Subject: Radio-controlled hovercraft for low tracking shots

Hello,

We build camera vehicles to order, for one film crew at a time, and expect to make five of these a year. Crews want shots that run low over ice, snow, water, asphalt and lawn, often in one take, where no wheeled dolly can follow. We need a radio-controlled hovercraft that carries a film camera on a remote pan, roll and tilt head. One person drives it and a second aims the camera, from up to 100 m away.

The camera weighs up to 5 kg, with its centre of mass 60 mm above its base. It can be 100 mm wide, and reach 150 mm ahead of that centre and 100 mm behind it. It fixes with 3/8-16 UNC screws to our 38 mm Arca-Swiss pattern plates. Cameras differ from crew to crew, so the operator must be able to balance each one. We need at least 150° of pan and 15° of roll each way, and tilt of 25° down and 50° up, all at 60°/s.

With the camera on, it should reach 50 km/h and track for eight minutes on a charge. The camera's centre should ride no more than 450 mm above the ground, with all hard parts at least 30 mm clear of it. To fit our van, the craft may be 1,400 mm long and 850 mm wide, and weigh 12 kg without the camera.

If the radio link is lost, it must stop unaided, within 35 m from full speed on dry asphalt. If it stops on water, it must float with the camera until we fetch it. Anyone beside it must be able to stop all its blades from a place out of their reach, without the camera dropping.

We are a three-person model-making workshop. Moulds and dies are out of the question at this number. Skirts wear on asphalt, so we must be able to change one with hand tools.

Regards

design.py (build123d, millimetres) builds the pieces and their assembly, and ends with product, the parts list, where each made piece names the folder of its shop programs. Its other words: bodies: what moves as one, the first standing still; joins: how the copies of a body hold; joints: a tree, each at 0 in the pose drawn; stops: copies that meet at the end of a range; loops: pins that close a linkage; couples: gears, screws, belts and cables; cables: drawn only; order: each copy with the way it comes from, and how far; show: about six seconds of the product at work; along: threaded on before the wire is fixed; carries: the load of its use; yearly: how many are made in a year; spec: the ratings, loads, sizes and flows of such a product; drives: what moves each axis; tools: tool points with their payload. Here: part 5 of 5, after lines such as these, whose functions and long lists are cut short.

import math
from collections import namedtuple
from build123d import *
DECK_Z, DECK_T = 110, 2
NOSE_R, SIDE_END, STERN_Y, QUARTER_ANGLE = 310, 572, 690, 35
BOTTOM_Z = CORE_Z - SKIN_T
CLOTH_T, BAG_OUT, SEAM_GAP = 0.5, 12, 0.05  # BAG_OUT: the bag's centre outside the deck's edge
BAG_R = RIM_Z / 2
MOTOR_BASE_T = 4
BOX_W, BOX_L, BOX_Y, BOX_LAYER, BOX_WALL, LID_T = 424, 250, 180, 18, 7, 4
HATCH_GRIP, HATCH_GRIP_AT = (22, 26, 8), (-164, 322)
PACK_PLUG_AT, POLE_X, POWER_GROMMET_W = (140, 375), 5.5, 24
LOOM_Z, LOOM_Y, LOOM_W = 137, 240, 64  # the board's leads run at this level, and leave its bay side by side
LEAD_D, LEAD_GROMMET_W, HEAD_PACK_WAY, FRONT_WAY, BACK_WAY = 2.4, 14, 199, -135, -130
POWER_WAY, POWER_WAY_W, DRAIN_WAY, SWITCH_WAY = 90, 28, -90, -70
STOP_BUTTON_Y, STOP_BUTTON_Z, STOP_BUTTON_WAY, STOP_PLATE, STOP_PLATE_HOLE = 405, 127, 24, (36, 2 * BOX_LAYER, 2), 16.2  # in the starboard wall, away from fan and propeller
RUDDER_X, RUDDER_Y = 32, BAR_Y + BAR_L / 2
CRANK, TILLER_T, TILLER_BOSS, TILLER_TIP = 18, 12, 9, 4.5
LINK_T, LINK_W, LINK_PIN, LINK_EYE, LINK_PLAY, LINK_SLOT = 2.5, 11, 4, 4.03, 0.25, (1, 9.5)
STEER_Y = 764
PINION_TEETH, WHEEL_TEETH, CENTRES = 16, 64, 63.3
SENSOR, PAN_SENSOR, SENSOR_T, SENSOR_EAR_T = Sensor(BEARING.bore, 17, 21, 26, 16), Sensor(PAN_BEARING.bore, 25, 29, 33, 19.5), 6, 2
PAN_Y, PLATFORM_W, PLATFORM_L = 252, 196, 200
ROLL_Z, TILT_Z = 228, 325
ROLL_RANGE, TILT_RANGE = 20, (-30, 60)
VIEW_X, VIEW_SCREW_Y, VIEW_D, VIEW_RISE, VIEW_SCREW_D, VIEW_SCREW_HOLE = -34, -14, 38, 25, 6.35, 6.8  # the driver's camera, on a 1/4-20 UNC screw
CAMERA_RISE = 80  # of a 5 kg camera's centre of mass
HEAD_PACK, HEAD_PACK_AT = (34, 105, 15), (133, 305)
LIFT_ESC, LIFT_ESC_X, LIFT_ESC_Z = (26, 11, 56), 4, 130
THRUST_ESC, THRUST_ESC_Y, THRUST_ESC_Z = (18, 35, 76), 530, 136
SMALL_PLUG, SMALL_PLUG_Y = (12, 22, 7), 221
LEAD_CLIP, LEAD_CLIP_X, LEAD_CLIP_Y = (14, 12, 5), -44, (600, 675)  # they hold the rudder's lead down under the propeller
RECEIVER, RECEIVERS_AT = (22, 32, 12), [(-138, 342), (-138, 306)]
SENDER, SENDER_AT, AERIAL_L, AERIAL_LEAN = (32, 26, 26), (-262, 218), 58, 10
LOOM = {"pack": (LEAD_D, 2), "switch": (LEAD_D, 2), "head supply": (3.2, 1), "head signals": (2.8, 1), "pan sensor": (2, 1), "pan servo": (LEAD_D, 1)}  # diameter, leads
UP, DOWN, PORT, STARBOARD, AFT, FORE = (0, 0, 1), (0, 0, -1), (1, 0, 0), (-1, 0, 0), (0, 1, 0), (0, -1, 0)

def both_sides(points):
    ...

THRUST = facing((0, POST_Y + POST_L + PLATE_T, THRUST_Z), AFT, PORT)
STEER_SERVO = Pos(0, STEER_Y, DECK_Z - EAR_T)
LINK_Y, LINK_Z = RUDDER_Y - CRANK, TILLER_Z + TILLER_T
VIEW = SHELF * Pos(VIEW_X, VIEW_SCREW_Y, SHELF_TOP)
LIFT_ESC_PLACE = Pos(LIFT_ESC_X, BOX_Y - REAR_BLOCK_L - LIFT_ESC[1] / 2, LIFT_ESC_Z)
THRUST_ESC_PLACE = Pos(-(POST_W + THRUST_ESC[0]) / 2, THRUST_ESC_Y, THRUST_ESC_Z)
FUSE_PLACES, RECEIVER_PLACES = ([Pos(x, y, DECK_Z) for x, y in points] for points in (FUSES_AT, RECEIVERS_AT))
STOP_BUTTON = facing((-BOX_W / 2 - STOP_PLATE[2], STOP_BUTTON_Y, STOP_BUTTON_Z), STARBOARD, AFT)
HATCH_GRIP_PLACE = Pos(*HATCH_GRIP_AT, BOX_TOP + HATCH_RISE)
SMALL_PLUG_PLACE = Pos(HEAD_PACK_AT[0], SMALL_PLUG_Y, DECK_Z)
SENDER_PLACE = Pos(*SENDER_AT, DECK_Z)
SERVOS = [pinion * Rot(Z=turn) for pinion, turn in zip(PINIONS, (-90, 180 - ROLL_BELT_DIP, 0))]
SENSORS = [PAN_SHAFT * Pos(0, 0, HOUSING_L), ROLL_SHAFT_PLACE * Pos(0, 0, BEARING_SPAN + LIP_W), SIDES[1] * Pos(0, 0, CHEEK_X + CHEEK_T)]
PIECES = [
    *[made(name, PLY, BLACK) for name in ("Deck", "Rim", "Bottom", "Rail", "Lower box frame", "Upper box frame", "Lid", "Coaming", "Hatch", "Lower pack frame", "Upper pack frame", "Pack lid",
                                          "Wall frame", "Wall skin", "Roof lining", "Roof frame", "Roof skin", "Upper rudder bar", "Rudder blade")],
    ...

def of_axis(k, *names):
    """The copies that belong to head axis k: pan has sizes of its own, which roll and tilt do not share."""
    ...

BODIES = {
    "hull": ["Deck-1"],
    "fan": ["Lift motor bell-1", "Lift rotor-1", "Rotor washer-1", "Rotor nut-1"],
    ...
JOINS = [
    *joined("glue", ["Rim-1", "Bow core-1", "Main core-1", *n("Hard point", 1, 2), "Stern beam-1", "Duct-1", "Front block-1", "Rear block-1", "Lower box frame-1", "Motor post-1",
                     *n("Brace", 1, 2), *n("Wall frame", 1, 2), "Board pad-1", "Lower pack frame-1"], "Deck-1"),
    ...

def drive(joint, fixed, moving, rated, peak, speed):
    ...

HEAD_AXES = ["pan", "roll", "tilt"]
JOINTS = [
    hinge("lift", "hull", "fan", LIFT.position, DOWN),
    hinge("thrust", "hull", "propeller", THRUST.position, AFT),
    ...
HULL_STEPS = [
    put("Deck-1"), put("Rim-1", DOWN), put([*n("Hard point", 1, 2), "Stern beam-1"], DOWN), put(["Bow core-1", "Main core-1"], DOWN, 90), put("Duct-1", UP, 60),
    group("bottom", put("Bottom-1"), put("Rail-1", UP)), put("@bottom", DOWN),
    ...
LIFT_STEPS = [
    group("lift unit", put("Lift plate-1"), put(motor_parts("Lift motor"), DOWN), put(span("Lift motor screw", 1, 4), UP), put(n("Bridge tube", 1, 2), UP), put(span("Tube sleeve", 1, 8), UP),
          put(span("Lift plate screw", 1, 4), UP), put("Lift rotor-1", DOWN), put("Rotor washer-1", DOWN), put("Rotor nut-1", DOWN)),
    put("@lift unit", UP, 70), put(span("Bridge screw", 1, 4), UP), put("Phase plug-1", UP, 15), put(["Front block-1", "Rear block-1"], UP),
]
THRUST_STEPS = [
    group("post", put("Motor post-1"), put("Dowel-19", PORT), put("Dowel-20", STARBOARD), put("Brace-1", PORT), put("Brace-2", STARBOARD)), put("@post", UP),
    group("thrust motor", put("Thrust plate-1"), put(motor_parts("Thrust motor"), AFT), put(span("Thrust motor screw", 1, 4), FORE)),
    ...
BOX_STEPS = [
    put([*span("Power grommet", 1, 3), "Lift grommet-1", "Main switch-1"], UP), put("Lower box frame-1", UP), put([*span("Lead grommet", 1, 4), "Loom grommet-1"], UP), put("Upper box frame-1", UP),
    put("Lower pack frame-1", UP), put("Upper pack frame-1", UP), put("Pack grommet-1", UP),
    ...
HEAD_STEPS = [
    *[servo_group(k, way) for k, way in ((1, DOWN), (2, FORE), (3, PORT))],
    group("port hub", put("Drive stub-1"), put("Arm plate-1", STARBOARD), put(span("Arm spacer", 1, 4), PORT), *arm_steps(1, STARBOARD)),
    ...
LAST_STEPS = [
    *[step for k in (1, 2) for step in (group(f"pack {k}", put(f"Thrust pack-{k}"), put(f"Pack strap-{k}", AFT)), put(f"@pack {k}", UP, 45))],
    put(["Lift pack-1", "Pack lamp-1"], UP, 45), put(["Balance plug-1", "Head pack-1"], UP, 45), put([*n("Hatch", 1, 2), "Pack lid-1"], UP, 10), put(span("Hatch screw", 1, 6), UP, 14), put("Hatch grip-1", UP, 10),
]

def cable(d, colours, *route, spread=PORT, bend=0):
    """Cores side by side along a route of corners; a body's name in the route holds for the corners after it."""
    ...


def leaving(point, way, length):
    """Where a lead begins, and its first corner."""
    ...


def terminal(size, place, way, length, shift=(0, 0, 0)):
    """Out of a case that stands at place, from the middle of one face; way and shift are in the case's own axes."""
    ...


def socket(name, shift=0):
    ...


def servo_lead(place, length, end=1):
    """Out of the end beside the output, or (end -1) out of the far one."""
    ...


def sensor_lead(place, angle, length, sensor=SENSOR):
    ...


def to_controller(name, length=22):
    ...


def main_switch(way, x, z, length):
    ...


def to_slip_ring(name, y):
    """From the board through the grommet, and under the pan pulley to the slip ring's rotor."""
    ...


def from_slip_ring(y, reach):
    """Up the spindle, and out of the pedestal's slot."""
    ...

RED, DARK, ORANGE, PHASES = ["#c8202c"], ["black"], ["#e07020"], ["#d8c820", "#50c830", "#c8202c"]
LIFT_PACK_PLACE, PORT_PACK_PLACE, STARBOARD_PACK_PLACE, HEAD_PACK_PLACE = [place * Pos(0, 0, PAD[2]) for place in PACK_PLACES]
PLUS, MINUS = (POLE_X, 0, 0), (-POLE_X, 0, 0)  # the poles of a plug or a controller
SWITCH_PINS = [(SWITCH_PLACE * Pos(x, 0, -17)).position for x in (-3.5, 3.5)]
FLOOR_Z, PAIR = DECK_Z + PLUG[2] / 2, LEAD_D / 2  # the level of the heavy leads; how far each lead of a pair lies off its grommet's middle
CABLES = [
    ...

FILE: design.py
    *cable(5, DARK, *main_switch(AFT, 3.5, 3.5, 98), (POWER_WAY - POLE_X, 416, FLOOR_Z), (POWER_WAY - POLE_X, 448, FLOOR_Z), (-37, 448, FLOOR_Z), *terminal(THRUST_ESC, THRUST_ESC_PLACE, DOWN, 21, MINUS)[::-1]),
    *cable(3.5, DARK * 3, *terminal(THRUST_ESC, THRUST_ESC_PLACE, UP, 25.5, (-6.5, 0, 0)), *leaving((THRUST * Pos(-12.5, 0, MOTOR_BASE_T / 2)).position, STARBOARD, 25.5)[::-1], spread=AFT),
    # From the main switch: the stop button's loop, and the packs' voltage for the drive receiver
    *[core for off, tab in ((PAIR / 2, -4.4), (3 * PAIR / 2, 4.4))
      for core in cable(PAIR, ORANGE, *main_switch(UP, off, 0, 11), (POWER_WAY + off, STOP_BUTTON_Y + off, LOOM_Z), (-144, STOP_BUTTON_Y + off, LOOM_Z),
                        *leaving((STOP_BUTTON * Pos(tab, -6.65, -34)).position, PORT, 15)[::-1], bend=8)],
    *cable(LEAD_D, DARK, *main_switch(UP, -PAIR, 0, 11), (POWER_WAY - PAIR, STOP_BUTTON_Y - PAIR, LOOM_Z), (-142, STOP_BUTTON_Y - PAIR, LOOM_Z),
           *terminal(RECEIVER, RECEIVER_PLACES[0], UP, 15, (-4, 10, 0))[::-1]),
    # Into the board: pack, switch, receivers
    *cable(LEAD_D, RED + DARK, terminal(HEAD_PACK, HEAD_PACK_PLACE, FORE, 0, (0, 0, -6))[0], terminal(SMALL_PLUG, SMALL_PLUG_PLACE, AFT, 0)[0]),
    *[core for colour, off in ((RED, PAIR), (DARK, -PAIR))
      for core in cable(LEAD_D, colour, *terminal(SMALL_PLUG, SMALL_PLUG_PLACE, FORE, 11 + off, (off, 0, 0)), (HEAD_PACK_AT[0] + off, HEAD_PACK_WAY - off, LOOM_Z), (-60, HEAD_PACK_WAY - off, LOOM_Z),
                        (-90, 217 - off, LOOM_Z), *[point - (0, off, 0) for point in socket("pack")[::-1]])],
    *[core for pin, way in zip(SWITCH_PINS, (-1, 1)) for core in cable(LEAD_D, RED, *leaving(pin, DOWN, 10), (pin.X, 325, 121), (2 * way - 72, 290, 113), (2 * way - 72, 228 - way * PAIR, 113),
                                                                       (-96, 228 - way * PAIR, LOOM_Z), socket("switch", 4 * way)[1] + (0, -way * PAIR, 0), socket("switch", 4 * way)[0])],
    *cable(3, DARK, *socket("drive receiver"), (-153, 290, LOOM_Z), *terminal(RECEIVER, RECEIVER_PLACES[0], UP, 15, (-7, -11, 0))[::-1]),
    *cable(LEAD_D, DARK, *leaving(socket("camera receiver")[0], UP, 13), *terminal(RECEIVER, RECEIVER_PLACES[1], UP, 10, (6, -6, 0))[::-1]),
    # Out of the board: speed controllers, video sender, rudder servo, pan drive
    *cable(LEAD_D, DARK, *socket("lift"), (FRONT_WAY + PAIR, 158, LOOM_Z), (-88, 120, 126), *terminal(LIFT_ESC, LIFT_ESC_PLACE, STARBOARD, 30, (0, 0, -20))[::-1]),
    *cable(LEAD_D, ORANGE, *socket("sender"), (FRONT_WAY - PAIR - 0.2, 197, LOOM_Z), (FRONT_WAY - PAIR, 168, LOOM_Z), (-188, 166, 128), (-186, 120, 114), (-215, 95, 112), (-262, 150, 112),
           *terminal(SENDER, SENDER_PLACE, FORE, 20, (0, 0, -3))[::-1]),
    *cable(LEAD_D, DARK, *socket("thrust"), (BACK_WAY + PAIR, 300, LOOM_Z), (BACK_WAY + PAIR, 370, LOOM_Z), (BACK_WAY + PAIR, 400, LOOM_Z - 4), (BACK_WAY + PAIR, 416, LOOM_Z), (BACK_WAY + PAIR, 445, LOOM_Z),
           (-110, 475, 112), (-62, 505, 112), *terminal(THRUST_ESC, THRUST_ESC_PLACE, STARBOARD, 16, (0, -10, -24))[::-1]),
    *cable(LEAD_D, DARK, *socket("rudder servo"), (BACK_WAY - PAIR - 2, 310, LOOM_Z), (BACK_WAY - PAIR, 370, LOOM_Z), (BACK_WAY - PAIR, 400, LOOM_Z - 4), (BACK_WAY - PAIR, 416, LOOM_Z), (BACK_WAY - PAIR, 445, LOOM_Z),
           (-122, 480, 112), (LEAD_CLIP_X, 535, 112), (LEAD_CLIP_X, 700, 112), *servo_lead(STEER_SERVO, 26, -1)[::-1]),
    *cable(LEAD_D, DARK, *socket("pan servo"), (-85, 265, LOOM_Z), (-55, 290, LOOM_Z), (-34, PAN_Y + CENTRES, LOOM_Z), *servo_lead(SERVOS[0], 24)[::-1]),
    *cable(LOOM["pan sensor"][0], DARK, *socket("pan sensor"), (-70, 257, LOOM_Z), *sensor_lead(SENSORS[0], 225, 18, PAN_SENSOR)[::-1]),
    # These two end on the slip ring, go on from it, and hang in slack loops beside the roll axis.
    *cable(LOOM["head supply"][0], RED, *to_slip_ring("head supply", -1.5), bend=9.8),
    *cable(LOOM["head signals"][0], DARK, *to_slip_ring("head signals", 1.6)),
    *cable(LOOM["head supply"][0], RED, *from_slip_ring(-1.5, 30), (-54, 240, 181), (-46, 212, 181), (0, 194, 181), (46, 212, 181), (58, 248, 181), "yoke", (56, 258, 222),
           *to_controller("head supply"), bend=10),
    *cable(LOOM["head signals"][0], DARK, *from_slip_ring(1.6, 42), "yoke", (-46, 262, 225), (-34, 266, 274), *to_controller("head signals", 26)),
    # From the head controller: roll and tilt servos, their sensors, the view camera
    *cable(LEAD_D, RED, "turret", *servo_lead(SERVOS[1], 31), (40, 335, 204), "yoke", (62, 296, 222), (56, 288, 268), *to_controller("roll servo", 42)),
    *cable(LEAD_D, RED, "yoke", *servo_lead(SERVOS[2], 34), (80, 300, 218), (80, 304, 250), (66, 286, 274), *to_controller("tilt servo", 34), bend=12),

    *cable(2, DARK, "turret", *sensor_lead(SENSORS[1], -45, 18), "yoke", (24, 266, 263), *to_controller("roll sensor", 16)),
    *cable(2, DARK, "yoke", *sensor_lead(SENSORS[2], -45, 20), (-106, 292, 280), (-80, 292, 250), (-45, 286, 262), (-20, 276, 272), *to_controller("tilt sensor", 32)),
    *cable(2, DARK, "yoke", *leaving((VIEW * Pos(0, 7, VIEW_RISE - 15)).position, AFT, 12), *to_controller("view camera", 17)),
    # The starboard hatch's tether
    *cable(LEAD_D, RED, *terminal(HATCH_GRIP, HATCH_GRIP_PLACE, AFT, 12), (-220, 366, 156), (-220, 366, 130), (-BOX_W / 2, 366, 122)),
]

product = {
    "name": "Hovercraft camera dolly",
    "yearly": 5,
    "pieces": {name: entry for piece in PIECES for name, entry in piece.items()},
    "bodies": BODIES,
    "joins": JOINS,
    "joints": JOINTS,
    "stops": [*[{"joint": "roll", "at": way * ROLL_RANGE, "between": ["Rear yoke-1", f"Roll pad-{k}"]} for k, way in ((1, -1), (2, 1))],
              *[{"joint": "tilt", "at": tilt, "between": [f"Bumper rubber-{k}", "Stop block-1"]} for k, tilt in enumerate(TILT_RANGE, 1)]],
    "loops": [{"between": ["link", "starboard rudder"], "at": (-RUDDER_X, LINK_Y, LINK_Z + LINK_T / 2), "axis": UP},
              {"between": ["link", "horn"], "type": "slot", "along": AFT, "at": (0, STEER_Y + CRANK, LINK_Z + LINK_T / 2), "axis": UP}],
    # The teeth give exactly 4 to 1, a little less than the pulleys' rims do
    "couples": [{"follows": f"{name} servo", "drive": name, "between": of_axis(k, "Pinion", "Pulley"), "belt": of_axis(k, "Belt")[0]} for k, name in enumerate(HEAD_AXES, 1)],
    "drives": [
        drive("lift", "Lift motor windings-1", "Lift motor bell-1", 0.35, 0.5, 83000),
        drive("thrust", "Thrust motor windings-1", "Thrust motor bell-1", 0.63, 0.85, 102000),
        drive("steer", "Rudder servo-1", "Rudder servo output-1", 1, 3.2, 400),
        # A servo runs at 1.6 N m, a third of its stall, and its belt loses 5%. Its current limit keeps the peak to what the belt bears.
        *[drive(name, f"Head servo-{k}", f"Head servo output-{k}", *torques, 75) for k, (name, torques) in enumerate(zip(HEAD_AXES, ((4, 8), (6, 11), (6, 11))), 1)],
    ],
    "tools": [{"on": "Camera plate-1", "at": (0, PAN_Y, TILT_Z + CAMERA_RISE), "payload_kg": 5}],
    "carries": [{"on": ["Camera plate-1"], "newtons": 49}],
    # Rails:
    #   22.2 V, 92 A: the white pack (arming plug, 50 A fuse) and the two thrust packs in series feed the main switch through its ideal diodes, 6.3 Ah in all.
    #       It feeds the lift controller (29 A; 22 A hovering) and, through the 100 A fuse, the thrust controller (63 A; 8 A at a tracking pace); three phases
    #       go to each motor. Four fifths of the charge give 14 minutes of hovering, or 10 of tracking.
    #   7.4 V, 10 A: head pack, the board's 10 A fuse, the rocker switch; rudder and pan servos (2.3 A each at most), video sender,
    #       and through six ways of the slip ring the head controller, which feeds the roll and tilt servos (2.3 A each at most)
    #   5 V, 0.2 A: the board's regulator; both receivers and the pan sensor. The head controller's own 5 V feeds the roll and tilt sensors and the view camera.
    # Signals: the drive receiver pulses the lift controller, the thrust controller and the rudder servo through the board, and reports the packs' voltage to the driver.
    #   Five ways of the slip ring take the camera receiver's bus and the pan sensor's pulse width up, and the pan servo's pulse and the video down.
    # Stop: the stop button opens the main switch's loop, which cuts fan and propeller; the head stays powered, and holds the camera. Packs are plugged in with it pressed.
    #   On loss of signal the drive receiver, set to its shortest delay, cuts thrust and lift together, and the lift controller brakes the rotor, so that skirt and skids brake the craft.
    #   No axis has a brake: rubber stops end roll and tilt, and the plungers lock both before the head is switched off.
    "cables": CABLES,
    "order": HULL_STEPS + LIFT_STEPS + THRUST_STEPS + BOX_STEPS + HEAD_STEPS + LAST_STEPS,
    "show": [
        {"move": {"lift": 900}, "seconds": 0.8, "steady": True},
        {"move": {"lift": 2520, "thrust": 1800, "steer": 30, "pan": 100, "tilt": -25}, "seconds": 1.4, "steady": True},
        {"move": {"lift": 3600, "thrust": 3240, "steer": 0, "pan": 30, "roll": 18, "tilt": 20}, "seconds": 1, "steady": True},
        {"move": {"lift": 5400, "thrust": 5400, "steer": -30, "pan": -100, "roll": -18, "tilt": 55}, "seconds": 1.6, "steady": True},
        {"move": {"lift": 6840, "thrust": 7200, "steer": 0, "pan": 0, "roll": 0, "tilt": 0}, "seconds": 1.2, "steady": True},
    ],
    "spec": {
        "grams": 9000,
        "size": [None, 1200, None],
        # From the intake into each main chamber, and into the bag on each side
        "flows": [{"of": "air", "bar": 0.004, "in": (-70, 60, DECK_Z - 5), "out": out, "bore": 40} for out in both_sides([(60, 80, BOTTOM_Z - 8), (NOSE_R + BAG_OUT, 0, BAG_R)])],
    },
}
